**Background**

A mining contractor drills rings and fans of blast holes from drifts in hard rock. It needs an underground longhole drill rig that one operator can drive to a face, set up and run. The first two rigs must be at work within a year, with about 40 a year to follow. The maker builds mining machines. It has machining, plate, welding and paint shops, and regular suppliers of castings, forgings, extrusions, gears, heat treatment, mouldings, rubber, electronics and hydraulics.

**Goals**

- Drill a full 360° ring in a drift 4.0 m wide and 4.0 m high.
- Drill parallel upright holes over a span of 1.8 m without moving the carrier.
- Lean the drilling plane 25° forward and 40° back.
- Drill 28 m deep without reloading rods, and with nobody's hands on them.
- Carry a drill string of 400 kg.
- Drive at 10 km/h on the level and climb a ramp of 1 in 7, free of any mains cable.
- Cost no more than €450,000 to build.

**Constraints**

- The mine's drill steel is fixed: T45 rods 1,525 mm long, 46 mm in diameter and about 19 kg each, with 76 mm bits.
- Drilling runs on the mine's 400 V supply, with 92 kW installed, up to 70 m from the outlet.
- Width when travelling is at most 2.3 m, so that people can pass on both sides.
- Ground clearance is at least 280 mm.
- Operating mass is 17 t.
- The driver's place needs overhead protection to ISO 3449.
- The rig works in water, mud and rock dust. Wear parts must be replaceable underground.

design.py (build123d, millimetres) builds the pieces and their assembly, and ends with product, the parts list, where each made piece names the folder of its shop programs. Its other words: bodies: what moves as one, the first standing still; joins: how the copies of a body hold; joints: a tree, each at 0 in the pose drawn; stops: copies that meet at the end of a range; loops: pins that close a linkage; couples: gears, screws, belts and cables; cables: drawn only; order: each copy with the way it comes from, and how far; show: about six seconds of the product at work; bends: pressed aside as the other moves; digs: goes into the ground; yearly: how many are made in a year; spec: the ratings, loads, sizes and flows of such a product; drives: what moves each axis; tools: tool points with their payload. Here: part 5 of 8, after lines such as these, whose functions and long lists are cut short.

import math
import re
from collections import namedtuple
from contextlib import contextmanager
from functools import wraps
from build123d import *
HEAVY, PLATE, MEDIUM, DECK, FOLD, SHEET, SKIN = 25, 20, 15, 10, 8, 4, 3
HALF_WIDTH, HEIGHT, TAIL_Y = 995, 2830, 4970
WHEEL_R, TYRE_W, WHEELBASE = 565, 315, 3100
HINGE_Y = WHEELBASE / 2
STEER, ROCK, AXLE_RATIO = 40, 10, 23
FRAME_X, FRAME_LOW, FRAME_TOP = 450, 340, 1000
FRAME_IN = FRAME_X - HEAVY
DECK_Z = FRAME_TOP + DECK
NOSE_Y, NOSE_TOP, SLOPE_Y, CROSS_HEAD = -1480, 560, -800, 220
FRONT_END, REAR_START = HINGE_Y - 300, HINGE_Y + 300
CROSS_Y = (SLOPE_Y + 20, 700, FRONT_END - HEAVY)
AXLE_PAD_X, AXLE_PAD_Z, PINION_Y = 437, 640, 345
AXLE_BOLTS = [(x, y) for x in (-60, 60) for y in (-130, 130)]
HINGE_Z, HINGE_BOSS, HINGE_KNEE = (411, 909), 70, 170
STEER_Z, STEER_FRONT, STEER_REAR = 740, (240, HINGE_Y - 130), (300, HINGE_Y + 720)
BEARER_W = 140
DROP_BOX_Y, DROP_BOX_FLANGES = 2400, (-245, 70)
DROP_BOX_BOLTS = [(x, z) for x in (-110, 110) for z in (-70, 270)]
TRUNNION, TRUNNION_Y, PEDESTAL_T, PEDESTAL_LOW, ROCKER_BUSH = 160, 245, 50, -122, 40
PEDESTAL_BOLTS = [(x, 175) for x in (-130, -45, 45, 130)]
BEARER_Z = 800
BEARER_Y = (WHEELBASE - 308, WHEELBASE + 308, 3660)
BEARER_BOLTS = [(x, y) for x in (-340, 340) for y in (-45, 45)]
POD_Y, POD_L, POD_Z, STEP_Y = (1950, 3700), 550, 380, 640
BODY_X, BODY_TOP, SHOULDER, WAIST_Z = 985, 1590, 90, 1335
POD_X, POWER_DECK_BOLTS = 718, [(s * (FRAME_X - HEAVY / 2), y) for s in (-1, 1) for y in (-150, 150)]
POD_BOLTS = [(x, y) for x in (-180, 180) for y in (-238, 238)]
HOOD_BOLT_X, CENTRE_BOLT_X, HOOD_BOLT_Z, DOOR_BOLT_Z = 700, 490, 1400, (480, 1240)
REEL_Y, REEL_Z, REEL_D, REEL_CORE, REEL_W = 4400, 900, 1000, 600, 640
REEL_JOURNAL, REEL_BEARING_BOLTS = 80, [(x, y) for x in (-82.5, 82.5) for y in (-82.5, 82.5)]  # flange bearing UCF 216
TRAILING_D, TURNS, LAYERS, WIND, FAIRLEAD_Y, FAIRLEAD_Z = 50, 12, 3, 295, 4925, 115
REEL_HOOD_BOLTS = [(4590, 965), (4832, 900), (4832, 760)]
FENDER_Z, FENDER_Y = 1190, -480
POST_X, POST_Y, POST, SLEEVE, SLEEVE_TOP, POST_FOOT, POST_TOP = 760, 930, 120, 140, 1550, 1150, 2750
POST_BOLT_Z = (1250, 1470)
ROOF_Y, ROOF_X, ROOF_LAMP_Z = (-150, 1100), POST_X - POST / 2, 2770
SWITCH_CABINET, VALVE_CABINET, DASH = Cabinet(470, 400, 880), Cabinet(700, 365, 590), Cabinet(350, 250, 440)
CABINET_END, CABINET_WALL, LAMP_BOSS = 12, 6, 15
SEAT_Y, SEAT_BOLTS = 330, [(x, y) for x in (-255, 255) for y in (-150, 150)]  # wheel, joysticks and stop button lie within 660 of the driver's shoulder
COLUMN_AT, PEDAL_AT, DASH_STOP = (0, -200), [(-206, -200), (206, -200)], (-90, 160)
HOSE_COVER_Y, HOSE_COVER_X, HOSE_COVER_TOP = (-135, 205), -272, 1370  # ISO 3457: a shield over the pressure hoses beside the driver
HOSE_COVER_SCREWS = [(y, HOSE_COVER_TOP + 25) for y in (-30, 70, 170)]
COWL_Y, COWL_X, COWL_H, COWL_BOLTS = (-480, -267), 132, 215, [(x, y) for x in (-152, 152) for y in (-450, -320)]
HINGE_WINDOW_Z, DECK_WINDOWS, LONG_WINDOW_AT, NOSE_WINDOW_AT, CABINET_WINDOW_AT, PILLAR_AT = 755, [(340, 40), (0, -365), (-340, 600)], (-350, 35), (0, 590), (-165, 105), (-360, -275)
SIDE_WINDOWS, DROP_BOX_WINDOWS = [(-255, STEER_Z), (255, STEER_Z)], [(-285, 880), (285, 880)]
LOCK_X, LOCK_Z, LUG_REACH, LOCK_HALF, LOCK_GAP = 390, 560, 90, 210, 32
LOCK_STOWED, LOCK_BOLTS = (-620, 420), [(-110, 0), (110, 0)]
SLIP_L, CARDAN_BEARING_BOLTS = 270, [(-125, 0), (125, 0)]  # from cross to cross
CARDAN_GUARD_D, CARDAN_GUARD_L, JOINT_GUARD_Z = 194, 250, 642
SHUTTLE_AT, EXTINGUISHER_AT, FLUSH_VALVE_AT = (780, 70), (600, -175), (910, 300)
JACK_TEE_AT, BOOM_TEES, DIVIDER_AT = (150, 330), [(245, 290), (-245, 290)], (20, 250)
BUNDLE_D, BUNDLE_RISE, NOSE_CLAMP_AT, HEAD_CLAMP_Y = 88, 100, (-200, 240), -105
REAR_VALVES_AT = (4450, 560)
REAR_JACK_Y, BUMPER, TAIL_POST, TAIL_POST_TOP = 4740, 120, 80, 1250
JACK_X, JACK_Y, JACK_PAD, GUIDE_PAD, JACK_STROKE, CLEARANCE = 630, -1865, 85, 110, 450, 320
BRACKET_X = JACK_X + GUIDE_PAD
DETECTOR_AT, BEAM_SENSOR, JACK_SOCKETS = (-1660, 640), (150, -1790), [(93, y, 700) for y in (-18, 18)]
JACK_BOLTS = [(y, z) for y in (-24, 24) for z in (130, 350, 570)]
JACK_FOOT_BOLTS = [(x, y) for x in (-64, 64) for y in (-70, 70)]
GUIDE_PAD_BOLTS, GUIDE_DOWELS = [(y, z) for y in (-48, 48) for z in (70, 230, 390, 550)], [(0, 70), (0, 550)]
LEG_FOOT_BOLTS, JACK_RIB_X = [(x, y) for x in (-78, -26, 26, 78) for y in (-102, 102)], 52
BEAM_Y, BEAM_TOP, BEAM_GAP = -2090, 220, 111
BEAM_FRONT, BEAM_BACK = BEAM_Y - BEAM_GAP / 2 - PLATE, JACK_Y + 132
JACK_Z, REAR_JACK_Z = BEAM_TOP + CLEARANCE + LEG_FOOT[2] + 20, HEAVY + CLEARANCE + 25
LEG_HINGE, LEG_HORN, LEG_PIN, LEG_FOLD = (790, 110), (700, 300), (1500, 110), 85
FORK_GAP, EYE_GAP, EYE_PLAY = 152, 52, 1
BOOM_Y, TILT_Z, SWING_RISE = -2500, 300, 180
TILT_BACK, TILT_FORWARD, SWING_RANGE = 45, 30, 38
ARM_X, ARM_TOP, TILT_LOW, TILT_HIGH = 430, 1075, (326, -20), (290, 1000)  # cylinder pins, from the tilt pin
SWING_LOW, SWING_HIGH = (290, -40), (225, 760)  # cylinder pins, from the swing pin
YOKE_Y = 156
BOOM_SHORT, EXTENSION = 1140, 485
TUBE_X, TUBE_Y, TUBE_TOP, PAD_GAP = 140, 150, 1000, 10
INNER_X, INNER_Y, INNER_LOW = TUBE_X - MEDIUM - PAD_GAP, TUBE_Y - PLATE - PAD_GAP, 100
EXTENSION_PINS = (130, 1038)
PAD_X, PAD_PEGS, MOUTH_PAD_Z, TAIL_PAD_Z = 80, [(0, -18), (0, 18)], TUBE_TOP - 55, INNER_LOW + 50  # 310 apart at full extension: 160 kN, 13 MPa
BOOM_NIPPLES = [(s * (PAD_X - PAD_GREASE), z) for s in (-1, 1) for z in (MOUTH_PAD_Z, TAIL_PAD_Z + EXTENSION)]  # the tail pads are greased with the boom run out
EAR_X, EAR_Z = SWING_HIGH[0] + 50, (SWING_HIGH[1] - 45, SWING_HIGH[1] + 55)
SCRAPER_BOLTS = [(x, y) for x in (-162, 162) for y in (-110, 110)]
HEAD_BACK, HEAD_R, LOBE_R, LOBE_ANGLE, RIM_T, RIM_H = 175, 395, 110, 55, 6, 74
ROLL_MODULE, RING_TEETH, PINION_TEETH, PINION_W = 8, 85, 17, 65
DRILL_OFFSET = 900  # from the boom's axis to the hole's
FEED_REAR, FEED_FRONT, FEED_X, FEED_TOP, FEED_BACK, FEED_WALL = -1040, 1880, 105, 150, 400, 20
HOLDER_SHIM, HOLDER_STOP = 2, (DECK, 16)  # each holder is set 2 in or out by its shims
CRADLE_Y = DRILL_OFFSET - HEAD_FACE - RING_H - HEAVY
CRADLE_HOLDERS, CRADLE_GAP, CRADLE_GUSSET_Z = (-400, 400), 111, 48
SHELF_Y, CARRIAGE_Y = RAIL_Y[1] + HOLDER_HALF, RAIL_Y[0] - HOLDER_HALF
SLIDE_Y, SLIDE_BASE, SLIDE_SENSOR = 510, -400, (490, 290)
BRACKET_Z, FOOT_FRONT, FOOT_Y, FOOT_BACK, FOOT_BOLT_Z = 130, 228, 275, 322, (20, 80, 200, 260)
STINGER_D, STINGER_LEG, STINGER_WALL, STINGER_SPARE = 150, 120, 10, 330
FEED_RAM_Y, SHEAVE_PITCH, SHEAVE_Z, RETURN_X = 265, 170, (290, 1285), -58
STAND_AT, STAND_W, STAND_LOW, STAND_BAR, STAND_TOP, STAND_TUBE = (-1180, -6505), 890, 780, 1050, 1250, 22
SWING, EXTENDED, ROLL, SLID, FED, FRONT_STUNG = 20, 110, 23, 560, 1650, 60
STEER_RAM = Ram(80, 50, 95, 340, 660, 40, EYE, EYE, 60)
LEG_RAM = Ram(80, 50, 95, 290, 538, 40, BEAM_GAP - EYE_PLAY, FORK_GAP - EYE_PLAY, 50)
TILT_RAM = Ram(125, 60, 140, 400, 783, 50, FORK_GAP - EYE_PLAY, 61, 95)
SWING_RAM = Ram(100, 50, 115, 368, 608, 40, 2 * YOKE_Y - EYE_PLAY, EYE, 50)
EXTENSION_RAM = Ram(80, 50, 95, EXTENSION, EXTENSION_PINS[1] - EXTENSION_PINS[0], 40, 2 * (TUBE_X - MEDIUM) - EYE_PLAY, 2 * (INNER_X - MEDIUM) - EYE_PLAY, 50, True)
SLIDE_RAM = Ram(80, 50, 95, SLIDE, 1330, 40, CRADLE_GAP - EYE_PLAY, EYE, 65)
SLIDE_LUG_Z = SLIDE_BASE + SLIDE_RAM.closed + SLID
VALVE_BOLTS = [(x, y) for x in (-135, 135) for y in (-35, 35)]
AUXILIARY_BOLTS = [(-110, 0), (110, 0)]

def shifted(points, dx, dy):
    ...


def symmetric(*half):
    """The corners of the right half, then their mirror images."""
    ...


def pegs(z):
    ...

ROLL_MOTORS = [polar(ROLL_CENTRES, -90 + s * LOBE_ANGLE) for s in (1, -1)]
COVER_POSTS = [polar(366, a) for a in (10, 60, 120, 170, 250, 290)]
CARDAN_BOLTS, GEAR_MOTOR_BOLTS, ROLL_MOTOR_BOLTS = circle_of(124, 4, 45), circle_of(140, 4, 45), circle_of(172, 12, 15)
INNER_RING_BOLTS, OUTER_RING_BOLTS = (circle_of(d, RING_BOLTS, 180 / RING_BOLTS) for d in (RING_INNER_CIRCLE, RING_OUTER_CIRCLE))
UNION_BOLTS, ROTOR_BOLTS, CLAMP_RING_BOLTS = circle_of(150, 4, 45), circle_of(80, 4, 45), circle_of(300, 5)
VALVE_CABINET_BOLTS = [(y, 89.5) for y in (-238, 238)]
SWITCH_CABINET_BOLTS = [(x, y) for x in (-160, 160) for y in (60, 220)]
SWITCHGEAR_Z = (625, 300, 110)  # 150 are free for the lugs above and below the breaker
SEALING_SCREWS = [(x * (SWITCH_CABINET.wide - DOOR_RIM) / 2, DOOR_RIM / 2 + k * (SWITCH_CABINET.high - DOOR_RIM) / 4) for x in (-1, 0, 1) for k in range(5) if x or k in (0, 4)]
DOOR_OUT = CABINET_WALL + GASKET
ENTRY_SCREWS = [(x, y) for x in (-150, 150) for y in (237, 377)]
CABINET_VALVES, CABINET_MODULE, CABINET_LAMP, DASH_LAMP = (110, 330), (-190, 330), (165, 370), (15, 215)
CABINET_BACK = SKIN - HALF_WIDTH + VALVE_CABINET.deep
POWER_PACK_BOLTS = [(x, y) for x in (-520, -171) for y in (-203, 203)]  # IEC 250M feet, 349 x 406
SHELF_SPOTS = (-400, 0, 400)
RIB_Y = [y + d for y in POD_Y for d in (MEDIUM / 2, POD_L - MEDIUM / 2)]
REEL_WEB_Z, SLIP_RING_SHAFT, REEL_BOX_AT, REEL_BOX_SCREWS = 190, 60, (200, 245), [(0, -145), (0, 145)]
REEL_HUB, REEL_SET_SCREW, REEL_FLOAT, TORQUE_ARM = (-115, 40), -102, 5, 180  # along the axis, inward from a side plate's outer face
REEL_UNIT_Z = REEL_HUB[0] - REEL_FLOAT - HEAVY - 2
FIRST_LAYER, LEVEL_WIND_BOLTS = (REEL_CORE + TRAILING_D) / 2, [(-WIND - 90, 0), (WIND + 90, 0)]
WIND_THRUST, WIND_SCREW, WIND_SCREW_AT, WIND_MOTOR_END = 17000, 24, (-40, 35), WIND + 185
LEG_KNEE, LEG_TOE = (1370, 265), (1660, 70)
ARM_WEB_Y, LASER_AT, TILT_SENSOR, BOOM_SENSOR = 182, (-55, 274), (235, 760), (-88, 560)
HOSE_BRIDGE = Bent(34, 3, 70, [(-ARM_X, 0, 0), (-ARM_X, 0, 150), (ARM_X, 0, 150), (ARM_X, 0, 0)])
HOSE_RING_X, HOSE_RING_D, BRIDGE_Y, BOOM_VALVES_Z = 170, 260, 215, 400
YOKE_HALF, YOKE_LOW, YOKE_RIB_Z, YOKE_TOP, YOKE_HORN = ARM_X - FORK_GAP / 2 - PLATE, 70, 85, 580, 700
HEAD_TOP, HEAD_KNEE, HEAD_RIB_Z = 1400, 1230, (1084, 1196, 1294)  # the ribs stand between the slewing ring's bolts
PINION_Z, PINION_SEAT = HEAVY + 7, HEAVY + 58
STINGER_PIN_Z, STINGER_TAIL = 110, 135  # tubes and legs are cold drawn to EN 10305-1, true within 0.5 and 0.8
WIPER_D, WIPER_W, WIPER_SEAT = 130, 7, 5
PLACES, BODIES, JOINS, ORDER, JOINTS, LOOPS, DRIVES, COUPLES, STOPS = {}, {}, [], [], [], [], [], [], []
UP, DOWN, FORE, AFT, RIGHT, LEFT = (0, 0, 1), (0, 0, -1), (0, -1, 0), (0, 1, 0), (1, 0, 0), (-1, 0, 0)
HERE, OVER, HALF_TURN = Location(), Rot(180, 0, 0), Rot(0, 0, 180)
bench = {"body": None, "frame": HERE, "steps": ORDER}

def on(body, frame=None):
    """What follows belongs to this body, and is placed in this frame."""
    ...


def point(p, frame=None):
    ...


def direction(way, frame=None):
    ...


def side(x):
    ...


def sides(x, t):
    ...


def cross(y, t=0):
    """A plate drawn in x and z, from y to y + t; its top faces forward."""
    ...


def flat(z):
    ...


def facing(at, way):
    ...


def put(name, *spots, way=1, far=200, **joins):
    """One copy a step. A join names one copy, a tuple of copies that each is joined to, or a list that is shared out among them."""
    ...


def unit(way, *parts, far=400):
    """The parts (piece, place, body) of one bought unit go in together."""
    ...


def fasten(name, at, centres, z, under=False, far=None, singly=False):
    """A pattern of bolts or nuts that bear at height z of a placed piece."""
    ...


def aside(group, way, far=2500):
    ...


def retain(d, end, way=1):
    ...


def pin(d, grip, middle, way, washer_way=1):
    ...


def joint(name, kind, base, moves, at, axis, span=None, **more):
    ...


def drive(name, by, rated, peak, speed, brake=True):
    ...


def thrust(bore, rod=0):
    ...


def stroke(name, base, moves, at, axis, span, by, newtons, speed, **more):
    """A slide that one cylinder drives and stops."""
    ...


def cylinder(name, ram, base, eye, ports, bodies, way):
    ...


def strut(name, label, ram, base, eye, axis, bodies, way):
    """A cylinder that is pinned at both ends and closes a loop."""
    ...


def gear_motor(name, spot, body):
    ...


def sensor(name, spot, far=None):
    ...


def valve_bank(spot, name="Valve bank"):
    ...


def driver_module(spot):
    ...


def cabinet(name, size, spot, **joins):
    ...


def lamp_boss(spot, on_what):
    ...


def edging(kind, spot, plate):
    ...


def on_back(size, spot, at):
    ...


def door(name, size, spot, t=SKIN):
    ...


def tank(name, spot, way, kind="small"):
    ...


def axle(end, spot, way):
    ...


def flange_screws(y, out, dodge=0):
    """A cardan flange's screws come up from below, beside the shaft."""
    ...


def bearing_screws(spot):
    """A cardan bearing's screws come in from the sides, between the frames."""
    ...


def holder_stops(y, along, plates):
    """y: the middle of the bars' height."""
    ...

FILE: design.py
def gussets(s, y, plates):
    for up, z in ((1, BRACKET_Z + PLATE), (-1, BRACKET_Z)):
        put("Bracket gusset", Plane((s * (FEED_X + PLATE), y, z), x_dir=(s, 0, 0), z_dir=(0, -s * up, 0)).location, way=(0, 0, up), weld=plates)


def hinge_knees(y, s, wall, plates):
    """s: 1 if the frame goes on aft of the wall's face at y."""
    for (_, (x, _, _)), plate in zip(HANDS, plates):
        spots = (Plane((x * FRAME_IN, y, z), x_dir=(0, s, 0), z_dir=(0, 0, s * x)).location * flat(-HEAVY / 2) for z in HINGE_Z)
        put("Hinge knee", *spots, way=[DOWN, UP], weld=(wall, plate))


def tensioner(spot, plate):
    """The outer nut tightens the rope, the inner one locks it."""
    with aside(f"tensioner {plate}", direction(UP, spot), 200):
        put("Rope tensioner", spot)
        put("Nut M16", spot, way=-1)
    put("Nut M16", spot * flat(-plate) * OVER)


def stinger_inside(name, ram, spot, out, mouth):
    """The leg and its cylinder go into the outer tube from behind; the cap closes it."""
    base, frame, leg = bench["body"], bench["frame"], name.lower()
    on(base, frame * spot)
    seat = flat(70)
    put("Stinger wiper", seat * flat(WIPER_SEAT), press=put("Stinger bush", seat, press=mouth))
    on(leg)
    with aside(f"{leg} leg", DOWN):
        shank = put(f"{name} leg", flat(out))
        put("Stinger guide", flat(out + STINGER_TAIL - 50 - ram.stroke - STINGER_SPARE), way=-1, weld=shank)
        put("Stinger foot", flat(out + STINGER_PIN_Z + 50), weld=shank)
    parts = cylinder(name, ram, (0, 0, STINGER_PIN_Z - ram.closed), (0, 0, STINGER_PIN_Z + out), RIGHT, (base, leg), DOWN)
    pin(25, STINGER_LEG, (0, 0, STINGER_PIN_Z + out), AFT)
    on(base)
    put("Stinger cap", flat(-ram.stroke - STINGER_SPARE), way=-1)
    pin(25, STINGER_D, (0, 0, STINGER_PIN_Z - ram.closed), AFT)
    stroke(leg, base, leg, (0, 0, 0), UP, (-out, ram.stroke - out), parts, 31000, 150)  # reduced to 100 bar
    on(base, frame)


HANDS = (("left", RIGHT), ("right", LEFT))  # as the driver sees them
BOTH = (HERE, HALF_TURN)
TILT_FRAME = Pos(0, BOOM_Y, TILT_Z)
OUTER = TILT_FRAME * flat(SWING_RISE) * Rot(0, SWING, 0)
INNER = OUTER * flat(EXTENDED)
HEAD = INNER * flat(BOOM_SHORT) * cross(-HEAD_BACK)
MODULE = INNER * Pos(0, -DRILL_OFFSET, BOOM_SHORT) * Rot(0, ROLL, 0)
DRILL = MODULE * flat(FEED_REAR + FED)
STAND = Pos(*STAND_AT)

# Front frame: MAG fillet welds throughout
on("front frame", HERE)
first = put("Front side plate", side(-FRAME_X))
walls = put("Cross plate", *(cross(y, HEAVY) for y in CROSS_Y[:2]), way=RIGHT, weld=first)
hinge_wall = put("Hinge wall", cross(CROSS_Y[2], HEAVY), way=RIGHT, weld=first)
EARTHS = [facing((-200, CROSS_Y[2], 900), FORE), facing((-200, REAR_START + HEAVY, 900), AFT), facing((-FRAME_IN, POD_Y[1] + 100, 950), RIGHT)]
put("Earth stud", EARTHS[0], weld=hinge_wall)
put("Cardan guard", *(flat(WHEEL_R) * cross(y) for y in (CROSS_Y[1], CROSS_Y[2] - CARDAN_GUARD_L, CROSS_Y[2])), way=RIGHT, weld=[walls[1], walls[1], hinge_wall])
put("Joint guard", Pos(0, HINGE_Y, JOINT_GUARD_Z), way=AFT, weld=hinge_wall)
front_sides = [put("Front side plate", side(FRAME_IN), weld=(*walls, hinge_wall)), first]
hinge_knees(CROSS_Y[2], -1, hinge_wall, front_sides)
put("Axle pad", *(Pos(s * AXLE_PAD_X, 0, AXLE_PAD_Z) for s in (1, -1)), way=DOWN, weld=front_sides)
cross_head = put("Cross head", side(-BRACKET_X) * Pos(NOSE_Y - CROSS_HEAD / 2, FRAME_LOW + CROSS_HEAD / 2), way=FORE, weld=tuple(front_sides))
for spot, way, plate in zip(sides(FRAME_X, HEAVY), (1, -1), front_sides):
    put("Nose gusset", spot, way=way, far=300, weld=(plate, cross_head))
jack_brackets = put("Jack bracket", *sides(BRACKET_X, HEAVY), way=[1, -1], weld=cross_head)
fork = HINGE_BOSS / 2 + 6
put("Hinge fork plate", *(Pos(0, HINGE_Y, z + dz) for z in HINGE_Z for dz in (-fork - HEAVY, fork)), way=AFT, weld=hinge_wall)
LUGS = (-EYE_GAP / 2 - PLATE, EYE_GAP / 2)
put("Steering lug", *(Pos(s * STEER_FRONT[0], STEER_FRONT[1], STEER_Z + dz) for s in (1, -1) for dz in LUGS), way=AFT, weld=hinge_wall)
put("Belly plate", *(Pos(0, y, CLEARANCE) for y in (-1250, 370)), way=DOWN, weld=tuple(front_sides))
deck = put("Front deck", flat(FRAME_TOP), weld=tuple(front_sides))
NOSE_DECK = Pos(0, NOSE_Y, NOSE_TOP) * Rot(math.degrees(math.atan2(FRAME_TOP - NOSE_TOP, SLOPE_Y - NOSE_Y)), 0, 0)
nose_deck = put("Nose deck", NOSE_DECK, weld=tuple(front_sides))
NOSE_CLAMP = NOSE_DECK * Pos(*NOSE_CLAMP_AT, DECK) * Rot(0, 0, -90)
put("Bundle clamp", NOSE_CLAMP, weld=nose_deck)
edging("Nose", NOSE_DECK * Pos(*NOSE_WINDOW_AT), nose_deck)
edging("Long", Pos(*LONG_WINDOW_AT, FRAME_TOP), deck)
for at in DECK_WINDOWS:
    edging("Eye", Pos(*at, FRAME_TOP), deck)
for y, wall in zip(CROSS_Y, (*walls, hinge_wall)):
    edging("Hinge", flat(HINGE_WINDOW_Z) * cross(y, HEAVY), wall)
for y, wall in zip(CROSS_Y, walls):
    for at in SIDE_WINDOWS:
        edging("Hinge", cross(y, HEAVY) * Pos(*at), wall)
LOCK_FORK = (LOCK_Z - LOCK_GAP / 2 - PLATE, LOCK_Z + LOCK_GAP / 2)
put("Fork lug", *(Pos(LOCK_X, HINGE_Y - LOCK_HALF, z) * Rot(0, 0, 90) for z in LOCK_FORK), way=AFT, weld=hinge_wall)
put("Locking bar", side(FRAME_X) * Pos(*LOCK_STOWED))
fasten("Bolt M20x45", side(FRAME_X) * Pos(*LOCK_STOWED), LOCK_BOLTS, HEAVY)
steps = put("Floor plate", Pos(0, STEP_Y + POD_L / 2, POD_Z - DECK), Pos(0, STEP_Y + POD_L / 2, POD_Z) * Rot(0, 180, 0), way=[RIGHT, LEFT], weld=front_sides)
braces = put("Sleeve brace", *(Pos(0, POST_Y) * turn * cross(-PLATE / 2, PLATE) for turn in BOTH), way=UP, weld=front_sides)
POSTS = [Pos(s * POST_X, POST_Y) for s in (1, -1)]
for at, plate, brace in zip(POSTS, steps, braces):
    put("Post sleeve", at * flat(POD_Z), weld=(plate, brace))
walls = put("Fender wall", *sides(FRAME_X, DECK), way=[1, -1], weld=front_sides)
for spot, plate, wall in zip(sides(FRAME_X, HALF_WIDTH - FRAME_X), steps, walls):
    put("Front fender", spot, way=UP, weld=(plate, wall))
DASH_AT = Pos(-415, -150, DECK_Z + 330) * HALF_TURN
cabinet("Dash", DASH, DASH_AT, weld=put("Dash pillar", Pos(*PILLAR_AT, DECK_Z), weld=deck))
LOW_LAMPS = [lamp_boss(DASH_AT * facing((DASH_LAMP[0], DASH.deep, DASH_LAMP[1]), AFT), "Dash shell-1")]

front_axle = axle("front", flat(WHEEL_R) * HALF_TURN, DOWN)
fasten("Bolt M20x70", HERE, shifted(AXLE_BOLTS, AXLE_PAD_X, 0) + shifted(AXLE_BOLTS, -AXLE_PAD_X, 0), AXLE_PAD_Z - 30, under=True)
FRONT_KNUCKLE, REAR_KNUCKLE = (Pos(0, HINGE_Y, WHEEL_R) * turn * cross(-SLIP_L / 2) for turn in BOTH)
CARDAN_BEARINGS, INWARD = [Pos(0, HINGE_Y, WHEEL_R) * turn * cross(REAR_START - HINGE_Y) for turn in BOTH], OVER * Rot(0, 0, 90)
unit(AFT, ("Front cardan", FRONT_KNUCKLE, "front shaft"), ("Cardan bearing", CARDAN_BEARINGS[1]), ("Cardan cross", FRONT_KNUCKLE, "cardan cross"), ("Slip yoke", FRONT_KNUCKLE * INWARD, "slip yoke"), far=1100)
unit(AFT, ("Slip yoke", REAR_KNUCKLE * INWARD, "slip stub"), ("Cardan cross", REAR_KNUCKLE, "rear cross"), ("Middle cardan", REAR_KNUCKLE, "rear shaft"), ("Cardan bearing", CARDAN_BEARINGS[0], "rear frame"))
bearing_screws(CARDAN_BEARINGS[1])
on("front shaft")
flange_screws(PINION_Y + 12, AFT, -130)

# Rear frame with its drive line
on("rear frame")

with aside("rear frame", AFT):
    first = put("Rear side plate", side(-FRAME_X))
    wall = put("Cross plate", cross(REAR_START, HEAVY), way=RIGHT, weld=first)
    drop_wall = put("Drop box wall", cross(DROP_BOX_Y, HEAVY), way=RIGHT, weld=first)
    ROCKERS = [Pos(0, WHEELBASE) * turn for turn in BOTH]
    rockers = put("Rocker wall", *(at * cross(-TRUNNION_Y - PEDESTAL_T) for at in ROCKERS), way=RIGHT, weld=first)
    bearers = put("Cross bearer", *(Pos(0, y, BEARER_Z) for y in BEARER_Y), weld=first)
    rear_sides = [put("Rear side plate", side(FRAME_IN), weld=(wall, drop_wall, *rockers, *bearers)), first]
    put("Belly plate", Pos(0, 3700, CLEARANCE), way=DOWN, weld=tuple(rear_sides))
    put("Earth stud", *EARTHS[1:], way=UP, weld=[wall, first])
    put("Fork lug", *(Pos(LOCK_X, HINGE_Y + LOCK_HALF, z + PLATE) * Rot(180, 0, 0) * Rot(0, 0, 90) for z in LOCK_FORK), way=FORE, weld=wall)
    put("Firewall", flat(BEARER_Z + PLATE), weld=tuple(bearers[:2]))
    edging("Hinge", flat(HINGE_WINDOW_Z) * cross(REAR_START, HEAVY), wall)
    for at in DROP_BOX_WINDOWS:
        edging("Hinge", cross(DROP_BOX_Y, HEAVY) * Pos(*at), drop_wall)
    tongues = put("Hinge tongue", *(Pos(0, HINGE_Y, z - HEAVY / 2) for z in HINGE_Z), way=FORE, weld=wall)
    bosses = put("Hinge boss", *(Pos(0, HINGE_Y, z - HINGE_BOSS / 2) for z in HINGE_Z), way=[-1, 1], weld=tongues)
    hinge_knees(REAR_START + HEAVY, 1, wall, rear_sides)
    for turn, plate in zip((HERE, Rot(0, 180, 0)), rear_sides):
        put("Steering anchor", *(flat(STEER_Z) * turn * Pos(*STEER_REAR, dz) for dz in LUGS), way=[-1, 1], far=450, weld=(plate, drop_wall))
    put("Cross bearer", Pos(0, DROP_BOX_Y + HEAVY + BEARER_W / 2, STEER_Z - PLATE / 2), far=300, weld=(drop_wall, *rear_sides))  # backs the anchors
    put("Torque post", *(facing((out[0] * FRAME_X, REEL_Y + TORQUE_ARM, REEL_Z), out) for _, out in HANDS), weld=rear_sides)
    bumper = put("Bumper", side(FOLD - HALF_WIDTH) * Pos(TAIL_Y - BUMPER / 2, FRAME_LOW + BUMPER / 2), way=AFT, weld=tuple(rear_sides))
    put("Post cap", *(spot * Pos(TAIL_Y - BUMPER / 2, FRAME_LOW + BUMPER / 2) for spot in sides(HALF_WIDTH - FOLD, FOLD)), way=[1, -1], weld=bumper)
    TAIL_POSTS = [Pos(s * 935, TAIL_Y - BUMPER / 2, TAIL_POST_TOP) for s in (1, -1)]
    posts = put("Tail post", *(at * flat(FRAME_LOW + BUMPER - TAIL_POST_TOP) for at in TAIL_POSTS), weld=bumper)
    put("Store tube end", *TAIL_POSTS, weld=posts)
    TAIL_LAMPS = [lamp_boss(at * facing((0, TAIL_POST / 2, -70), AFT), post) for at, post in zip(TAIL_POSTS, posts)]
    for turn, plate, (_, out) in zip(BOTH, rear_sides, HANDS):
        ribs = [put("Body rib", Pos(0, y) * turn * cross(-MEDIUM / 2, MEDIUM), way=out, weld=plate) for y in RIB_Y]
        for y, pair in zip(POD_Y, (ribs[:2], ribs[2:])):
            put("Floor plate", Pos(0, y + POD_L / 2, POD_Z - DECK) * turn, way=DOWN, weld=(plate, *pair))
        put("Rear fender", Pos(0, WHEELBASE, WAIST_Z - DECK) * turn, way=out, weld=tuple(ribs[1:3]))
    for z, boss in zip(HINGE_Z, bosses):
        put("Hinge bush", *(facing((0, HINGE_Y, z + way[2] * HINGE_BOSS / 2), way) for way in (UP, DOWN)), press=boss)

    with aside("rear axle", DOWN):
        on("rear axle")
        rear_axle = axle("rear", Pos(0, WHEELBASE, WHEEL_R), UP)
        on("rear frame")
        for k, at in enumerate(ROCKERS):
            with aside(f"pedestal {k + 1}", (FORE, AFT)[k]):
                spot = at * flat(WHEEL_R) * cross(-TRUNNION_Y)
                pedestal = put("Rocker pedestal", spot)
                put("Rocker bush", spot * OVER, press=pedestal)
                put("Rocker wiper", spot * flat(ROCKER_BUSH + 1), press=pedestal)
                put("Rocker dirt ring", spot * flat(-2.5), way=-1)
                put("Grease nipple", spot * facing((0, PEDESTAL_LOW, ROCKER_BUSH / 2), FORE), far=15)
    for at in ROCKERS:
        fasten("Bolt M20x70", at * flat(WHEEL_R) * cross(-TRUNNION_Y), PEDESTAL_BOLTS, PEDESTAL_T + HEAVY, far=140, singly=True)
    DROP_BOX = Pos(0, DROP_BOX_Y, WHEEL_R)
    travel = unit(((0, -75, 0), (0, 0, 1200)), ("Travel drive case", DROP_BOX), ("Travel drive shaft", DROP_BOX, "rear shaft"))
    fasten("Bolt M16x50", DROP_BOX * cross(0), DROP_BOX_BOLTS, -HEAVY, under=True, singly=True)
    on("rear shaft")
    put("Rear cardan", flat(WHEEL_R) * cross(WHEELBASE - PINION_Y), way=DOWN)
    flange_screws(WHEELBASE - PINION_Y - 12, FORE)
    flange_screws(DROP_BOX_Y + DROP_BOX_FLANGES[1] + 12, AFT)
    on("rear frame")
    for hand, (s, _, _) in HANDS:
        base, eye = ((s * x, y, STEER_Z) for x, y in (STEER_REAR, STEER_FRONT))
        steering = strut("Steering cylinder", f"{hand} steering", STEER_RAM, base, eye, (0, 0, s), ("rear frame", "front frame"), tuple(Vector(eye) - Vector(base)))
        pin(40, 92, base, UP)
on("front frame")
for z, way in zip(HINGE_Z, (DOWN, UP)):
    pin(70, 132, (0, HINGE_Y, z), way)
for s in (1, -1):
    pin(40, 92, (s * STEER_FRONT[0], STEER_FRONT[1], STEER_Z), UP)
pin(40, LOCK_GAP + 2 * PLATE, (LOCK_X, HINGE_Y - LOCK_HALF, LOCK_Z), UP)
on("rear frame")
pin(40, LOCK_GAP + 2 * PLATE, (LOCK_X, HINGE_Y + LOCK_HALF, LOCK_Z), UP)
bearing_screws(CARDAN_BEARINGS[0])
on("rear shaft")
flange_screws(DROP_BOX_Y + DROP_BOX_FLANGES[0] - 12, FORE)

joint("steering", "hinge", "front frame", "rear frame", (0, HINGE_Y, STEER_Z), UP, (-STEER, STEER))
drive("steering", steering, 32000, 37000, 15)  # both cylinders, at full lock; one is named
joint("axle rocking", "hinge", "rear frame", "rear axle", (0, WHEELBASE, WHEEL_R), AFT, (-ROCK, ROCK), holds_by="load")
STOPS.extend({"joint": "axle rocking", "at": end, "between": [rear_axle[0], plate]} for end, plate in zip((-ROCK, ROCK), rear_sides))
joint("travel", "hinge", "rear frame", "rear shaft", (0, DROP_BOX_Y - 100, WHEEL_R), AFT)
drive("travel", travel, 1100, 1320, 7800)  # 12 km/h
joint("front shaft", "hinge", "front frame", "front shaft", (0, 200, WHEEL_R), AFT)
joint("cardan cross", "hinge", "front shaft", "cardan cross", FRONT_KNUCKLE.position, RIGHT)
joint("slip yoke", "hinge", "cardan cross", "slip yoke", FRONT_KNUCKLE.position, UP)
joint("slip spline", "slide", "slip yoke", "slip stub", (0, HINGE_Y, WHEEL_R), AFT, (-23, 5))
joint("rear cross", "hinge", "slip stub", "rear cross", REAR_KNUCKLE.position, UP)
LOOPS.append({"between": ["rear cross", "rear shaft"], "at": point(REAR_KNUCKLE.position), "axis": RIGHT})

# Engine, power pack, tanks, switchgear, reel, jacks and covers
on("rear frame")
ENGINE = Pos(0, WHEELBASE, BEARER_Z + PLATE)
put("Diesel engine", ENGINE)
put("Radiator", Pos(0, BEARER_Y[2], BEARER_Z + PLATE))
fasten("Bolt M16x40", HERE, [p for y in BEARER_Y for p in shifted(BEARER_BOLTS, 0, y)], BEARER_Z + PLATE + 20)
PODS = {(hand, k): Pos(out[0] * POD_X, y + POD_L / 2, POD_Z) * turn for (hand, out), turn in zip(HANDS, BOTH) for k, y in enumerate(POD_Y)}
tank("fuel", PODS["right", 0], LEFT)
tank("drilling", PODS["left", 1], RIGHT, "drilling")
put("Compressor", PODS["left", 0])
fasten("Bolt M10x25", PODS["left", 0], POD_BOLTS, FOLD)
POWER_DECK = Pos(0, POD_Y[0] + POD_L / 2, FRAME_TOP)
put("Power deck", POWER_DECK)
fasten("Screw M12x40", POWER_DECK, POWER_DECK_BOLTS, HEAVY)
put("Power pack", POWER_DECK * flat(HEAVY))
for x, y in POWER_PACK_BOLTS:
    put("Bolt M20x45", POWER_DECK * Pos(x, y, HEAVY + PLATE), way=((0, 0, 70), (-150 - x, 0, 0), (0, y / 2, 0), (0, 0, 1000)))
SHELVES = [Pos(s * POD_X, WHEELBASE + y, WAIST_Z) for s in (1, -1) for y in SHELF_SPOTS]
for name, spot in zip(("Pressure filter", "Water pump", "Oil cooler", "Shank lubricator", "Battery", "Battery"), SHELVES):
    put(name, spot)
    fasten("Bolt M10x25", spot, AUXILIARY_BOLTS, 10)
SHUTTLE, EXTINGUISHER = POWER_DECK * Pos(*SHUTTLE_AT, HEAVY) * Rot(0, 0, 90), POWER_DECK * Pos(*EXTINGUISHER_AT, HEAVY)
FLUSH_VALVE = Pos(0, WHEELBASE, WAIST_Z) * Pos(*FLUSH_VALVE_AT) * Rot(0, 0, 90)
for name, spot in (("Shuttle valve", SHUTTLE), ("Fire extinguisher", EXTINGUISHER), ("Flushing valve", FLUSH_VALVE)):
    put(name, spot)
    fasten("Bolt M10x25", spot, AUXILIARY_BOLTS, 10)
SWITCH_AT = Pos(60 - BODY_X, POD_Y[1] + POD_L / 2, POD_Z) * Rot(0, 0, -90)
with aside("switch cabinet", LEFT):
    cabinet("Switch cabinet", SWITCH_CABINET, SWITCH_AT)
    EARTHS += [SWITCH_AT * facing((SWITCH_CABINET.wide / 2 - CABINET_WALL, 150, 700), LEFT), SWITCH_AT * facing((120, -DOOR_OUT, 450), AFT)]
    put("Earth stud", EARTHS[3], way=LEFT, weld="Switch cabinet shell-1")
    door_frame = put("Door frame", SWITCH_AT * cross(0), weld=tuple(f"Switch cabinet {part}-1" for part in ("floor", "shell", "top")))
    put("Door gasket", SWITCH_AT * cross(-CABINET_WALL), glue=door_frame)
for x, y in SWITCH_CABINET_BOLTS:
    put("Bolt M10x25", SWITCH_AT * Pos(x, y, CABINET_END), way=((0, 0, 100), (0, x / 2, 0), (-800, 0, 0)))
for name, z in zip(("Main breaker", "Motor starter", "Battery charger"), SWITCHGEAR_Z):
    put(name, on_back(SWITCH_CABINET, SWITCH_AT, (0, z)))
    fasten("Screw M6x12", on_back(SWITCH_CABINET, SWITCH_AT, (0, z)), AUXILIARY_BOLTS, 6)
put("Cable entry", SWITCH_AT * flat(SWITCH_CABINET.high))
fasten("Screw M6x12", SWITCH_AT, ENTRY_SCREWS, SWITCH_CABINET.high + 6)
with aside("switch door", LEFT):
    leaf = put("Switch cabinet door", SWITCH_AT * cross(-DOOR_OUT))
    put("Earth stud", EARTHS[4], weld=leaf)
    put("Breaker handle", SWITCH_AT * cross(-DOOR_OUT - SKIN) * Pos(0, SWITCHGEAR_Z[0]), snap=leaf)
fasten("Screw M6x12", SWITCH_AT * cross(-DOOR_OUT), SEALING_SCREWS, SKIN)

on("reel")
REEL = Pos(0, REEL_Y, REEL_Z) * side(0)
REEL_ENDS = [REEL * turn * flat(-FRAME_X) for turn in (OVER, HERE)]
with aside("reel", UP):
    core = put("Reel core", REEL * flat(-REEL_W / 2))
    hubs = []
    for end, hub in zip(REEL_ENDS, ("Reel drive hub", "Slip ring hub")):
        web = put("Reel web", end * flat(FRAME_X - REEL_WEB_Z - FOLD), way=-1, weld=core)
        shaft = put("Reel shaft", end * flat(REEL_HUB[1]), way=-1, weld=web)
        put("Reel flange", end * flat(FRAME_X - REEL_W / 2 - FOLD), way=-1, weld=(shaft, core))
        hubs.append(put(hub, end * flat(REEL_HUB[0]), way=-1, weld=shaft))
    REEL_BOX = REEL * Pos(*REEL_BOX_AT, -REEL_W / 2 - FOLD) * OVER
    put("Reel junction box", REEL_BOX)
    fasten("Screw M6x12", REEL_BOX, REEL_BOX_SCREWS, 6)
    put("Trailing cable", REEL * flat(-REEL_W / 2), way="wound")
REEL_UNITS, reel_units = [end * flat(REEL_UNIT_Z) for end in REEL_ENDS], []
for end, spot, hub, name, shaft in zip(REEL_ENDS, REEL_UNITS, hubs, ("Gear motor", "Slip ring"), (40, SLIP_RING_SHAFT)):
    on("rear frame")
    JOINS.append([unit(1, ("Reel bearing housing", end * OVER), ("Reel bearing ring", end * OVER, "reel"))[1], hub, "clamp"])
    fasten("Bolt M20x45", end * OVER, REEL_BEARING_BOLTS, 22)
    with aside(f"reel {name.lower()}", direction(DOWN, end), 600):
        put("Torque bush", spot * Pos(TORQUE_ARM, 0), press=put("Torque arm", spot))
        reel_units.append(gear_motor(name, spot, "reel"))
    fasten("Bolt M16x50", spot, [(TORQUE_ARM, 0)], -2, under=True)
    on("reel")
    long = 16 if shaft == SLIP_RING_SHAFT else 25
    put(f"Bolt M8x{long}", end * facing((0, (shaft - 0.04) / 2 + long, REEL_SET_SCREW), AFT), far=35)  # set screw
on("rear frame")
REAR_VALVES = side(FRAME_X) * Pos(*REAR_VALVES_AT) * Rot(0, 0, 90)
valve_bank(REAR_VALVES)
joint("reel", "hinge", "rear frame", "reel", REEL.position, RIGHT)
drive("reel", reel_units[0], 900, 1100, 240)
WINDER = Pos(0, FAIRLEAD_Y, FRAME_LOW + BUMPER)
winding = unit(AFT, ("Level wind rail", WINDER), ("Fairlead", WINDER, "fairlead"))
fasten("Bolt M10x25", WINDER, LEVEL_WIND_BOLTS, 10)
stroke("level wind", "rear frame", "fairlead", (WINDER * flat(38)).position, RIGHT, (-WIND, WIND), winding, WIND_THRUST, 50)  # it follows the reel's encoder, one cable's width a turn

REAR_JACKS = [Pos(0, REAR_JACK_Y, REAR_JACK_Z) * turn * Pos(FRAME_X + JACK_PAD, 0) * HALF_TURN for turn in BOTH]
for (hand, (s, _, _)), spot in zip(HANDS, REAR_JACKS):
    foot = f"{hand} rear jack"
    with aside(foot, (s, 0, 0)):
        jack = unit(UP, ("Jack barrel", spot, "rear frame"), ("Jack rod", spot * flat(-CLEARANCE), foot))
        on(foot)
        put("Jack foot", spot * flat(-REAR_JACK_Z), way=DOWN)
        fasten("Bolt M20x45", spot, JACK_FOOT_BOLTS, -CLEARANCE - 5)
    on("rear frame")
    fasten("Bolt M20x45", spot * side(JACK_PAD), JACK_BOLTS, HEAVY)
    stroke(foot, "rear frame", foot, spot.position, DOWN, (-CLEARANCE, JACK_STROKE - CLEARANCE), jack, thrust(125), 60)

for turn, (_, out) in zip(BOTH, HANDS):
    half = Pos(0, WHEELBASE) * turn
    put("Side hood", half * cross(0), way=UP)
    fasten("Bolt M8x16", half, [(HOOD_BOLT_X, y - WHEELBASE) for y in RIB_Y], BODY_TOP + SKIN)
    fasten("Bolt M8x16", half * side(BODY_X), [(y - WHEELBASE, HOOD_BOLT_Z) for y in RIB_Y], SKIN)
    put("Side door", *(half * side(BODY_X) * Pos(y + POD_L / 2 - WHEELBASE, 0) for y in POD_Y))
    fasten("Bolt M8x16", half * side(BODY_X), [(y - WHEELBASE, z) for y in RIB_Y for z in DOOR_BOLT_Z], SKIN)
put("Engine hood", side(0), way=UP)
fasten("Bolt M8x16", HERE, [(s * CENTRE_BOLT_X, y) for s in (1, -1) for y in RIB_Y[1:3]], BODY_TOP + SKIN)
with aside("reel hood", UP):
    put("Reel hood cheek", *sides(FRAME_X, SKIN), way=[1, -1], weld=put("Reel hood", side(0)))
for s in (1, -1):
    fasten("Bolt M8x16", side(s * (FRAME_X + SKIN)), REEL_HOOD_BOLTS, 0, under=s < 0)
put("Work lamp", *TAIL_LAMPS)
TAIL_STOP = TAIL_POSTS[1] * Plane((0, TAIL_POST / 2, -220), x_dir=UP, z_dir=AFT).location
sensor("Stop button", TAIL_STOP)

# Driver's place and canopy
on("front frame")
VALVES_AT = Pos(SKIN - HALF_WIDTH, FENDER_Y + VALVE_CABINET.wide / 2, FENDER_Z) * Rot(0, 0, -90)
with aside("valve cabinet", UP):
    cabinet("Valve cabinet", VALVE_CABINET, VALVES_AT)
    LOW_LAMPS.insert(0, lamp_boss(VALVES_AT * facing((VALVE_CABINET.wide / 2, *CABINET_LAMP), RIGHT), "Valve cabinet shell-1"))
    edging("Long", on_back(VALVE_CABINET, VALVES_AT, CABINET_WINDOW_AT) * flat(-CABINET_WALL) * Rot(0, 0, 90), "Valve cabinet shell-1")
fasten("Bolt M10x25", VALVES_AT, VALVE_CABINET_BOLTS, CABINET_END)
CARRIER_VALVES, CARRIER_MODULE = (on_back(VALVE_CABINET, VALVES_AT, at) for at in (CABINET_VALVES, CABINET_MODULE))
valve_bank(CARRIER_VALVES)
fasten("Nut M8", CARRIER_VALVES, VALVE_BOLTS, -CABINET_WALL, under=True, far=15)
driver_module(CARRIER_MODULE)
door("Valve cabinet door", VALVE_CABINET, VALVES_AT)
TRAVEL_TANK = Pos((HALF_WIDTH + FRAME_X) / 2, FENDER_Y + VALVE_CABINET.wide / 2, FENDER_Z)
tank("travel", TRAVEL_TANK, UP)
door("Dash panel", DASH, DASH_AT, CABINET_WALL)
DASH_FACE = DASH_AT * cross(-CABINET_WALL)
put("Control panel", DASH_FACE * Pos(0, 300))
fasten("Screw M6x12", DASH_FACE * Pos(0, 300), AUXILIARY_BOLTS, 6)
sensor("Stop button", DASH_FACE * Pos(*DASH_STOP), far=400)
for at in PEDAL_AT:
    sensor("Pedal", Pos(*at, DECK_Z))
with aside("hose cover", ((400, 0, 0), (0, 0, 1500))):
    put("Hose cover cheek", cross(HOSE_COVER_Y[1]), cross(HOSE_COVER_Y[0], SKIN), way=[AFT, FORE], weld=put("Hose cover", cross(HOSE_COVER_Y[1])))
fasten("Screw M6x12", side(CABINET_BACK), HOSE_COVER_SCREWS, SKIN)
put("Seat", Pos(0, SEAT_Y, DECK_Z))
fasten("Bolt M10x25", HERE, shifted(SEAT_BOLTS, 0, SEAT_Y), DECK_Z + 10, singly=True)
put("Steering column", Pos(*COLUMN_AT, DECK_Z))
for x, y in shifted(AUXILIARY_BOLTS, *COLUMN_AT):
    put("Bolt M10x25", Pos(x, y, DECK_Z + 10), way=((0, 0, 250), (x * 0.8, 0, 0), (0, 0, 1500)))
put("Steering cowl", flat(DECK_Z) * cross(COWL_Y[1]), way=UP)
fasten("Bolt M8x16", HERE, COWL_BOLTS, DECK_Z + SKIN)
CANOPY = Pos(0, (SLEEVE - POST) / 2 - 8)  # the bolts draw the posts against the sleeves' back walls
ROOF_TABS = [CANOPY * Pos(0, ROOF_Y[0] + 60, ROOF_LAMP_Z) * turn * Pos(ROOF_X, 0) * cross(-MEDIUM / 2, MEDIUM) for turn in BOTH]
with aside("canopy", UP):
    beam = put("Roof beam", CANOPY * side(MEDIUM - ROOF_X) * Pos(POST_Y, 2650))
    cheeks = put("Roof cheek", *(CANOPY * spot for spot in sides(ROOF_X - MEDIUM, MEDIUM)), way=[1, -1], weld=beam)
    put("Roof rail", *(CANOPY * side(MEDIUM - ROOF_X) * Pos(*at) for at in ((260, 2725), (600, 2690))), way=UP, weld=tuple(cheeks))
    put("Roof plate", CANOPY * side(-ROOF_X), way=UP, weld=tuple(cheeks))
    posts = put("Canopy post", *(CANOPY * at * flat(POST_FOOT) for at in POSTS), way=[RIGHT, LEFT], weld=cheeks)
    put("Post cap", *(CANOPY * at * flat(POST_TOP) for at in POSTS), weld=posts)
    put("Post nut bar", *(CANOPY * at * cross(POST / 2 - 8) for at in POSTS), way=DOWN, far=450, weld=posts)
    POST_LAMPS = [lamp_boss(CANOPY * at * facing((0, POST / 2, POST_TOP - 90), AFT), post) for at, post in zip(POSTS, posts)]
    put("Lamp tab", *ROOF_TABS, way=[RIGHT, LEFT], weld=cheeks)
fasten("Bolt M16x40", cross(POST_Y), [(s * POST_X, z) for s in (1, -1) for z in POST_BOLT_Z], -SLEEVE / 2, under=True)
ROOF_LAMPS = [CANOPY * facing((s * (ROOF_X + 60), ROOF_Y[0] + 60 - MEDIUM / 2, ROOF_LAMP_Z), FORE) for s in (1, -1)]
put("Work lamp", *ROOF_LAMPS, *POST_LAMPS, *LOW_LAMPS)

# Stabiliser, its jacks and the outriggers
on("stabiliser")
FRONT_JACKS = [Pos(0, JACK_Y, JACK_Z) * turn * Pos(JACK_X, 0) for turn in BOTH]
with aside("stabiliser", FORE):
    sole = put("Stabiliser sole", HERE)
    walls = put("Stabiliser wall", *(cross(BEAM_Y + y, PLATE) for y in (BEAM_GAP / 2, -BEAM_GAP / 2 - PLATE)), way=UP, weld=sole)
    back = put("Stabiliser back", cross(BEAM_BACK - PLATE, PLATE), way=UP, weld=sole)
    ribs = put("Jack rib", *(spot for s in (-1, 1) for spot in sides(JACK_X + s * JACK_RIB_X - PLATE / 2, PLATE)), way=UP, weld=(walls[0], back))
    top = put("Stabiliser top", flat(BEAM_TOP - HEAVY), weld=(*walls, back, *ribs))
    bosses = []
    for x in (ARM_X, -ARM_X):
        cheeks = put("Tilt bracket", *(TILT_FRAME * Pos(x, 0) * spot for spot in sides((TILT_RAM.rod_eye + EYE_PLAY) / 2, HEAVY)), way=UP, weld=(top, walls[1]))
        bosses.append(put("Tilt boss", TILT_FRAME * side(x + 6 - FORK_GAP / 2), way=(x, 0, 0), weld=tuple(cheeks)))
    for turn in BOTH:
        middle = Pos(0, BEAM_Y) * turn * Pos(LEG_HINGE[0], 0, LEG_HINGE[1])
        ends = [middle * flip * cross(6 - FORK_GAP / 2) for flip in BOTH]
        put("Tilt bush", *ends, far=70, press=put("Tilt boss", ends[1] * OVER, way=FORE, weld=tuple(walls)))  # the outriggers have the tilt frame's greased pivots
    for x, boss in zip((ARM_X, -ARM_X), bosses):
        put("Tilt bush", *(TILT_FRAME * facing((x + way[0] * (FORK_GAP / 2 - 6), 0, 0), way) for way in (RIGHT, LEFT)), press=boss)
    for spot in FRONT_JACKS:
        jack = unit(UP, ("Jack guide tube", spot, "front frame"), ("Jack leg", spot * flat(-CLEARANCE)))
        fasten("Bolt M20x70", spot, LEG_FOOT_BOLTS, -CLEARANCE - 20)
    BEAM_GAUGE = Pos(*BEAM_SENSOR, BEAM_TOP) * Rot(0, 0, 90)  # the boom's tilt is measured against it
    sensor("Inclinometer", BEAM_GAUGE)
on("front frame")
for spot, bracket in zip(FRONT_JACKS, jack_brackets):
    fasten("Bolt M20x45", spot * side(GUIDE_PAD), GUIDE_PAD_BOLTS, HEAVY)
    put("Jack dowel", *(spot * side(GUIDE_PAD + HEAVY) * Pos(*at) for at in GUIDE_DOWELS), far=60, press=bracket)
DETECTORS = [side(s * (BRACKET_X + HEAVY)) * Pos(*DETECTOR_AT) * turn for s, turn in ((1, HERE), (-1, OVER))]
for spot in DETECTORS:
    sensor("Access detector", spot)
JACK_TEE = NOSE_DECK * Pos(*JACK_TEE_AT, DECK) * Rot(0, 0, 90)
sensor("Tee block", JACK_TEE)
stroke("stabiliser", "front frame", "stabiliser", (0, JACK_Y, JACK_Z), DOWN, (-CLEARANCE, JACK_STROKE - CLEARANCE), jack, 2 * thrust(100, 70), 60)  # both jacks, lifting; one is named

for (hand, _), turn in zip(HANDS, BOTH):
    leg = f"{hand} outrigger"
    on(leg, Pos(0, BEAM_Y) * turn)
    with aside(leg, RIGHT):
        shoe = put("Outrigger shoe", HERE)
        plates = put("Outrigger plate", *(cross(y, PLATE) for y in (FORK_GAP / 2, -FORK_GAP / 2 - PLATE)), way=UP, weld=shoe)
        put("Outrigger cover", Pos(LEG_KNEE[0], 0, LEG_KNEE[1]) * Rot(0, math.degrees(math.atan2(LEG_KNEE[1] - LEG_TOE[1], LEG_TOE[0] - LEG_KNEE[0])), 0), weld=tuple(plates))
    hinge, horn, knuckle = ((x, 0, z) for x, z in (LEG_HINGE, LEG_HORN, LEG_PIN))
    parts = strut("Outrigger cylinder", leg, LEG_RAM, horn, knuckle, FORE, ("stabiliser", leg), ((-172, 0, 70), (0, 0, 1500)))
    pin(40, 192, knuckle, direction(FORE, turn))
    pin(70, 192, hinge, direction(FORE, turn))
    on("stabiliser")
    pin(40, 151, horn, direction(FORE, turn))
    joint(leg, "hinge", "stabiliser", leg, hinge, FORE, (0, LEG_FOLD))
    drive(leg, parts, 9000, 14800, 20)  # pulling and pushing, at the least lever

# Tilt frame
on("tilt frame", TILT_FRAME)
with aside("tilt frame", (0, -1, 1)):
    yoke = put("Yoke front plate", cross(-YOKE_Y))
    cheeks = put("Tilt arm cheek", *sides(ARM_X - FORK_GAP / 2 - PLATE, PLATE), *sides(ARM_X + FORK_GAP / 2, PLATE), way=AFT, weld=yoke)
    back = put("Yoke rear plate", cross(YOKE_Y, HEAVY), way=AFT, weld=tuple(cheeks[:2]))
    for turn, cheek, plates in zip(BOTH, cheeks, ((back, yoke), (yoke, back))):  # a rib in each corner keeps the yoke square, and a plate bridges their tips
        inward = turn * Pos(YOKE_HALF, 0, YOKE_RIB_Z) * HALF_TURN
        ribs = [put("Head rib", inward * over * Pos(-INNER_X, HEAD_BACK - YOKE_Y, -MEDIUM / 2), way=UP, weld=(cheek, plate)) for over, plate in zip((HERE, OVER), plates)]
        put("Bridge plate", inward * Pos(-EAR_Z[0], 0, -MEDIUM / 2 - PLATE) * Rot(0, 0, -90), way=DOWN, weld=(cheek, *ribs))
    put("Swing collar", *(facing((0, way[1] * (YOKE_Y + HEAVY), SWING_RISE), way) for way in (FORE, AFT)), weld=[yoke, back])
    webs = [put("Tilt arm web", side(x), way=UP, weld=(*pair, back)) for x, pair in ((ARM_X, cheeks[::2]), (-ARM_X, cheeks[1::2]))]
    BRIDGE = Pos(0, BRIDGE_Y, ARM_TOP + DECK)
    HOSE_RING = BRIDGE * Pos(HOSE_RING_X, 0, HOSE_BRIDGE.path[1][2] - HOSE_BRIDGE.d / 2 - HOSE_RING_D / 2 + 6)
    put("Hose ring", HOSE_RING * cross(-FOLD / 2, FOLD), weld=put("Hose bridge", BRIDGE, weld=tuple(webs)))
for hand, out in HANDS:
    top, foot = ((out[0] * ARM_X, y, z) for y, z in (TILT_HIGH, TILT_LOW))
    pin(70, 192, (out[0] * ARM_X, 0, 0), out)
    tilting = strut("Tilt cylinder", f"{hand} tilt", TILT_RAM, top, foot, RIGHT, ("tilt frame", "stabiliser"), ((0, 200, 0), (0, 0, 1500)))
    pin(50, 192, top, out)
    on("stabiliser")
    pin(50, 112, foot, (-out[0], 0, 0), ((70 * out[0], 0, 0), (0, 0, 1500)))
    on("tilt frame")
LASERS = [Pos(x, 0, ARM_TOP + DECK) * Pos(*LASER_AT) * Rot(0, 0, 90) for x in (ARM_X, -ARM_X)]
for spot in LASERS:
    sensor("Line laser", spot)
TILT_GAUGE = side(FORK_GAP / 2 + PLATE - ARM_X) * Pos(*TILT_SENSOR)
sensor("Inclinometer", TILT_GAUGE)
BOOM_VALVES = Pos(0, YOKE_Y + HEAVY, BOOM_VALVES_Z) * Rot(-90, 0, 0)
valve_bank(BOOM_VALVES)
TILT_TEE, SWING_TEE = (Pos(x, YOKE_Y + HEAVY, z) * Rot(-90, 0, 0) * Rot(0, 0, -90) for x, z in BOOM_TEES)
for spot in (TILT_TEE, SWING_TEE):
    sensor("Tee block", spot, far=400)

joint("tilt", "hinge", "stabiliser", "tilt frame", (0, 0, 0), RIGHT, (-TILT_BACK, TILT_FORWARD))  # far back, the boom must stand upright to pass between the jacks
drive("tilt", tilting, 2 * thrust(TILT_RAM.bore, TILT_RAM.rod) * 0.22, 2 * thrust(TILT_RAM.bore) * 0.22, 6)  # both cylinders, at the least lever; one is named


def meshed(way, turn, teeth, mate):
    """How far to turn a gear of mate teeth that lies toward way from one that is turned by turn."""
    return Rot(0, 0, way + 180 + ((way - turn) * teeth + 180) / mate)


def roll_head():
    on("inner boom", HEAD)
    rolled_over = flat(HEAVY) * Rot(0, 0, -ROLL)
    slewing = unit(1, ("Slewing inner ring", flat(HEAVY)), ("Slewing gear ring", rolled_over, "cradle"))
    fasten("Bolt M16x100", flat(HEAVY), INNER_RING_BOLTS, 70)
    unit(1, ("Union body", flat(HEAVY)), ("Union spindle", rolled_over, "cradle"))
    fasten("Screw M12x40", flat(HEAVY), UNION_BOLTS, 15)
    for (hand, (s, _, _)), at in zip(HANDS, ROLL_MOTORS):
        body, turn = f"{hand} roll pinion", Pos(*at) * meshed(s * LOBE_ANGLE - 90, -ROLL, RING_TEETH, PINION_TEETH)
        on("inner boom")
        rolling = unit(-1, ("Roll motor case", Pos(*at)), ("Roll motor shaft", turn, body))
        fasten("Screw M12x40", Pos(*at), ROLL_MOTOR_BOLTS, -15, under=True, singly=True)
        on(body)
        pinion = put("Roll pinion", turn * flat(PINION_Z))
        retain(50, turn * flat(PINION_SEAT))
        joint(body, "hinge", "inner boom", body, (*at, 0), DOWN)
        COUPLES.append({"follows": body, "drive": "roll", "ratio": -RING_TEETH / PINION_TEETH, "between": [pinion, slewing[1]]})
    on("inner boom")
    put("Head cover", flat(HEAVY + RIM_H))
    fasten("Bolt M8x16", HERE, COVER_POSTS, HEAVY + RIM_H + SHEET)
    joint("roll", "hinge", "inner boom", "cradle", (0, 0, HEAVY + 40), DOWN, (-180 - ROLL, 180 - ROLL))
    drive("roll", rolling, 38300, 38800, 12)  # both motors; one is named


# Telescopic boom with its swing cylinders
on("boom", OUTER)
WALLS = [(Rot(0, 0, turn) * side(reach), t) for first, reach, t in ((0, INNER_X, MEDIUM), (90, INNER_Y, PLATE)) for turn in (first, first + 180)]
with aside("boom", direction(UP, Rot(0, -SWING, 0))):
    first = put("Boom face plate", cross(TUBE_Y))
    flanks = put("Boom side plate", *sides(TUBE_X - MEDIUM, MEDIUM), way=FORE, weld=first)
    faces = [first, put("Boom face plate", cross(PLATE - TUBE_Y), weld=tuple(flanks))]
    foot = put("Boom foot sleeve", cross(TUBE_Y), weld=tuple(faces))
    for turn, flank, (_, out) in zip(BOTH, flanks, HANDS):
        ears = put("Boom ear", *(turn * cross(y, PLATE) for y in LUGS), way=out, weld=flank)
        put("Bridge plate", turn * side(EAR_X), weld=(*ears, *faces))
    put("Boom collar", flat(TUBE_TOP - PLATE), weld=(*faces, *flanks))
    put("Swing bush", *(facing((0, way[1] * TUBE_Y, 0), way) for way in (FORE, AFT)), press=foot)
    for wall, t in WALLS:
        fasten("Grease nipple", wall, BOOM_NIPPLES, PAD_GAP + t, far=15)
    on("inner boom", INNER)
    with aside("inner boom", UP):
        first = put("Inner side plate", side(-INNER_X))
        faces = put("Inner face plate", cross(INNER_Y), cross(MEDIUM - INNER_Y), way=RIGHT, weld=first)
        flanks = [put("Inner side plate", side(INNER_X - MEDIUM), weld=tuple(faces)), first]
        HEAD_CLAMP = Pos(0, HEAD_CLAMP_Y, HEAD_TOP + FOLD) * HALF_TURN
        put("Bundle clamp", HEAD_CLAMP, weld=put("Head cap", side(-INNER_X), way=UP, weld=tuple(flanks)))
        head = put("Head plate", flat(BOOM_SHORT) * cross(-HEAD_BACK), weld=tuple(flanks))
        for turn, flank, (_, out) in zip((HERE, Rot(0, 180, 0)), flanks, HANDS):
            put("Head rib", *(flat(z) * turn * flat(-MEDIUM / 2) for z in HEAD_RIB_Z), way=out, weld=(head, flank))
        on("inner boom", HEAD)
        put("Cover post", *(Pos(*at, HEAVY) for at in COVER_POSTS), weld=head)
        put("Head rim", flat(HEAVY), weld=head)
        put("Head chin", flat(HEAVY), weld=head)
        put("Lobe rim", *(Pos(*at, HEAVY) * Rot(0, 0, s * LOBE_ANGLE - 90) for at, s in zip(ROLL_MOTORS, (1, -1))), weld=head)
        on("boom", OUTER)
        put("Scraper frame", flat(TUBE_TOP + 5), way=DOWN)
        put("Boom scraper", flat(TUBE_TOP), way=DOWN)
        on("inner boom", INNER)
        for wall, _ in WALLS:
            fasten("Screw M8x12", wall, pegs(TAIL_PAD_Z), 0)  # their heads peg the pads
            fasten("Wear pad", wall, symmetric((PAD_X, TAIL_PAD_Z)), 0)
        on("boom", OUTER)
        for wall, _ in WALLS:
            fasten("Wear pad", wall, symmetric((PAD_X, MOUTH_PAD_Z)), 0.4)
        on("inner boom", INNER)
        extending = cylinder("Extension cylinder", EXTENSION_RAM, (0, 0, EXTENSION_PINS[0] - EXTENDED), (0, 0, EXTENSION_PINS[1]), AFT, ("boom", "inner boom"), DOWN)
        pin(40, 230, (0, 0, EXTENSION_PINS[1]), LEFT)
    on("boom", OUTER)
    put("Pin 40x280", facing((-TUBE_X, 0, EXTENSION_PINS[0]), LEFT), far=2 * TUBE_X + 20)
    put("Sheave circlip", facing((TUBE_X + EYE_PLAY + 0.05, 0, EXTENSION_PINS[0]), RIGHT), far=15)
    for wall, t in WALLS:
        fasten(f"Bolt M12x{t + 5}", wall, pegs(MOUTH_PAD_Z), PAD_GAP + t)  # their tips peg the pads
    bench["steps"][-1]["aside"] = dict.fromkeys(BODIES["inner boom"], [(EXTENSION - EXTENDED) * v for v in direction(UP)])  # the boom is run out for those behind the head
    fasten("Bolt M8x25", HERE, SCRAPER_BOLTS, TUBE_TOP + 5 + SHEET)
    BOOM_GAUGES = [side(TUBE_X) * Pos(*BOOM_SENSOR), side(-TUBE_X) * Pos(*BOOM_SENSOR) * OVER]
    sensor("Wire encoder", BOOM_GAUGES[0])
    sensor("Inclinometer", BOOM_GAUGES[1])
    roll_head()
    on("boom", TILT_FRAME * flat(SWING_RISE))
    SWING_BASES = [(s * SWING_LOW[0], 0, SWING_LOW[1]) for s in (1, -1)]
    for (hand, (s, _, _)), base in zip(HANDS, SWING_BASES):
        eye = point((s * SWING_HIGH[0], 0, SWING_HIGH[1]), Rot(0, SWING, 0))
        swinging = strut("Swing cylinder", f"{hand} swing", SWING_RAM, base, eye, (0, s, 0), ("tilt frame", "boom"), tuple(Vector(base) - Vector(eye)))
        pin(40, 92, eye, FORE, ((0, 600, 0),))
stroke("extension", "boom", "inner boom", (0, 0, TUBE_TOP), UP, (-EXTENDED, EXTENSION - EXTENDED), extending, thrust(EXTENSION_RAM.bore), 80)
on("tilt frame", TILT_FRAME * flat(SWING_RISE))
pin(100, 412, (0, 0, 0), FORE)
put("Grease nipple", facing((0, 412 / 2 + 4, 0), AFT), far=15)
for base in SWING_BASES:
    pin(40, 362, base, FORE)
joint("swing", "hinge", "tilt frame", "boom", (0, 0, 0), AFT, (-SWING_RANGE - SWING, SWING_RANGE - SWING))
drive("swing", swinging, 66000, 68000, 8)  # both cylinders, at the ends of the swing; one is named


# Cradle
on("cradle", MODULE)
with aside("cradle", FORE):
    plate = put("Cradle plate", cross(CRADLE_Y, HEAVY))
    walls = put("Cradle wall", *sides(CRADLE_GAP / 2, PLATE), way=FORE, weld=plate)
    shelves = put("Cradle shelf", *(flat(z) * cross(SHELF_Y, PLATE) for z in CRADLE_HOLDERS), weld=tuple(walls))
    for z, shelf in zip(CRADLE_HOLDERS, shelves):
        for turn, wall, (_, out) in zip((HERE, Rot(0, 180, 0)), walls, HANDS):
            put("Cradle gusset", *(flat(z + s * CRADLE_GUSSET_Z) * turn * flat(-MEDIUM / 2) for s in (-1, 1)), way=out, weld=(plate, wall, shelf))
    holder_stops(SHELF_Y - HOLDER_STOP[1] / 2, CRADLE_HOLDERS, shelves)
fasten("Bolt M16x50", cross(CRADLE_Y), OUTER_RING_BOLTS, 0)
fasten("Bolt M10x35", cross(CRADLE_Y), ROTOR_BOLTS, 0)
sliding = cylinder("Slide cylinder", SLIDE_RAM, (0, SLIDE_Y, SLIDE_BASE), (0, SLIDE_Y, SLIDE_LUG_Z), FORE, ("cradle", "feed beam"), UP)
pin(40, CRADLE_GAP + 2 * PLATE, (0, SLIDE_Y, SLIDE_BASE), LEFT)
SLIDE_GAUGE = side(-CRADLE_GAP / 2 - PLATE) * Pos(*SLIDE_SENSOR) * OVER
sensor("Wire encoder", SLIDE_GAUGE)

# Feed beam with its cylinder, rope drive and hose drum
on("feed beam")
FEED_RAM_AT = Pos(0, FEED_RAM_Y, FEED_REAR)
BARREL_AT = FEED_RAM_AT * flat(FED / 2)
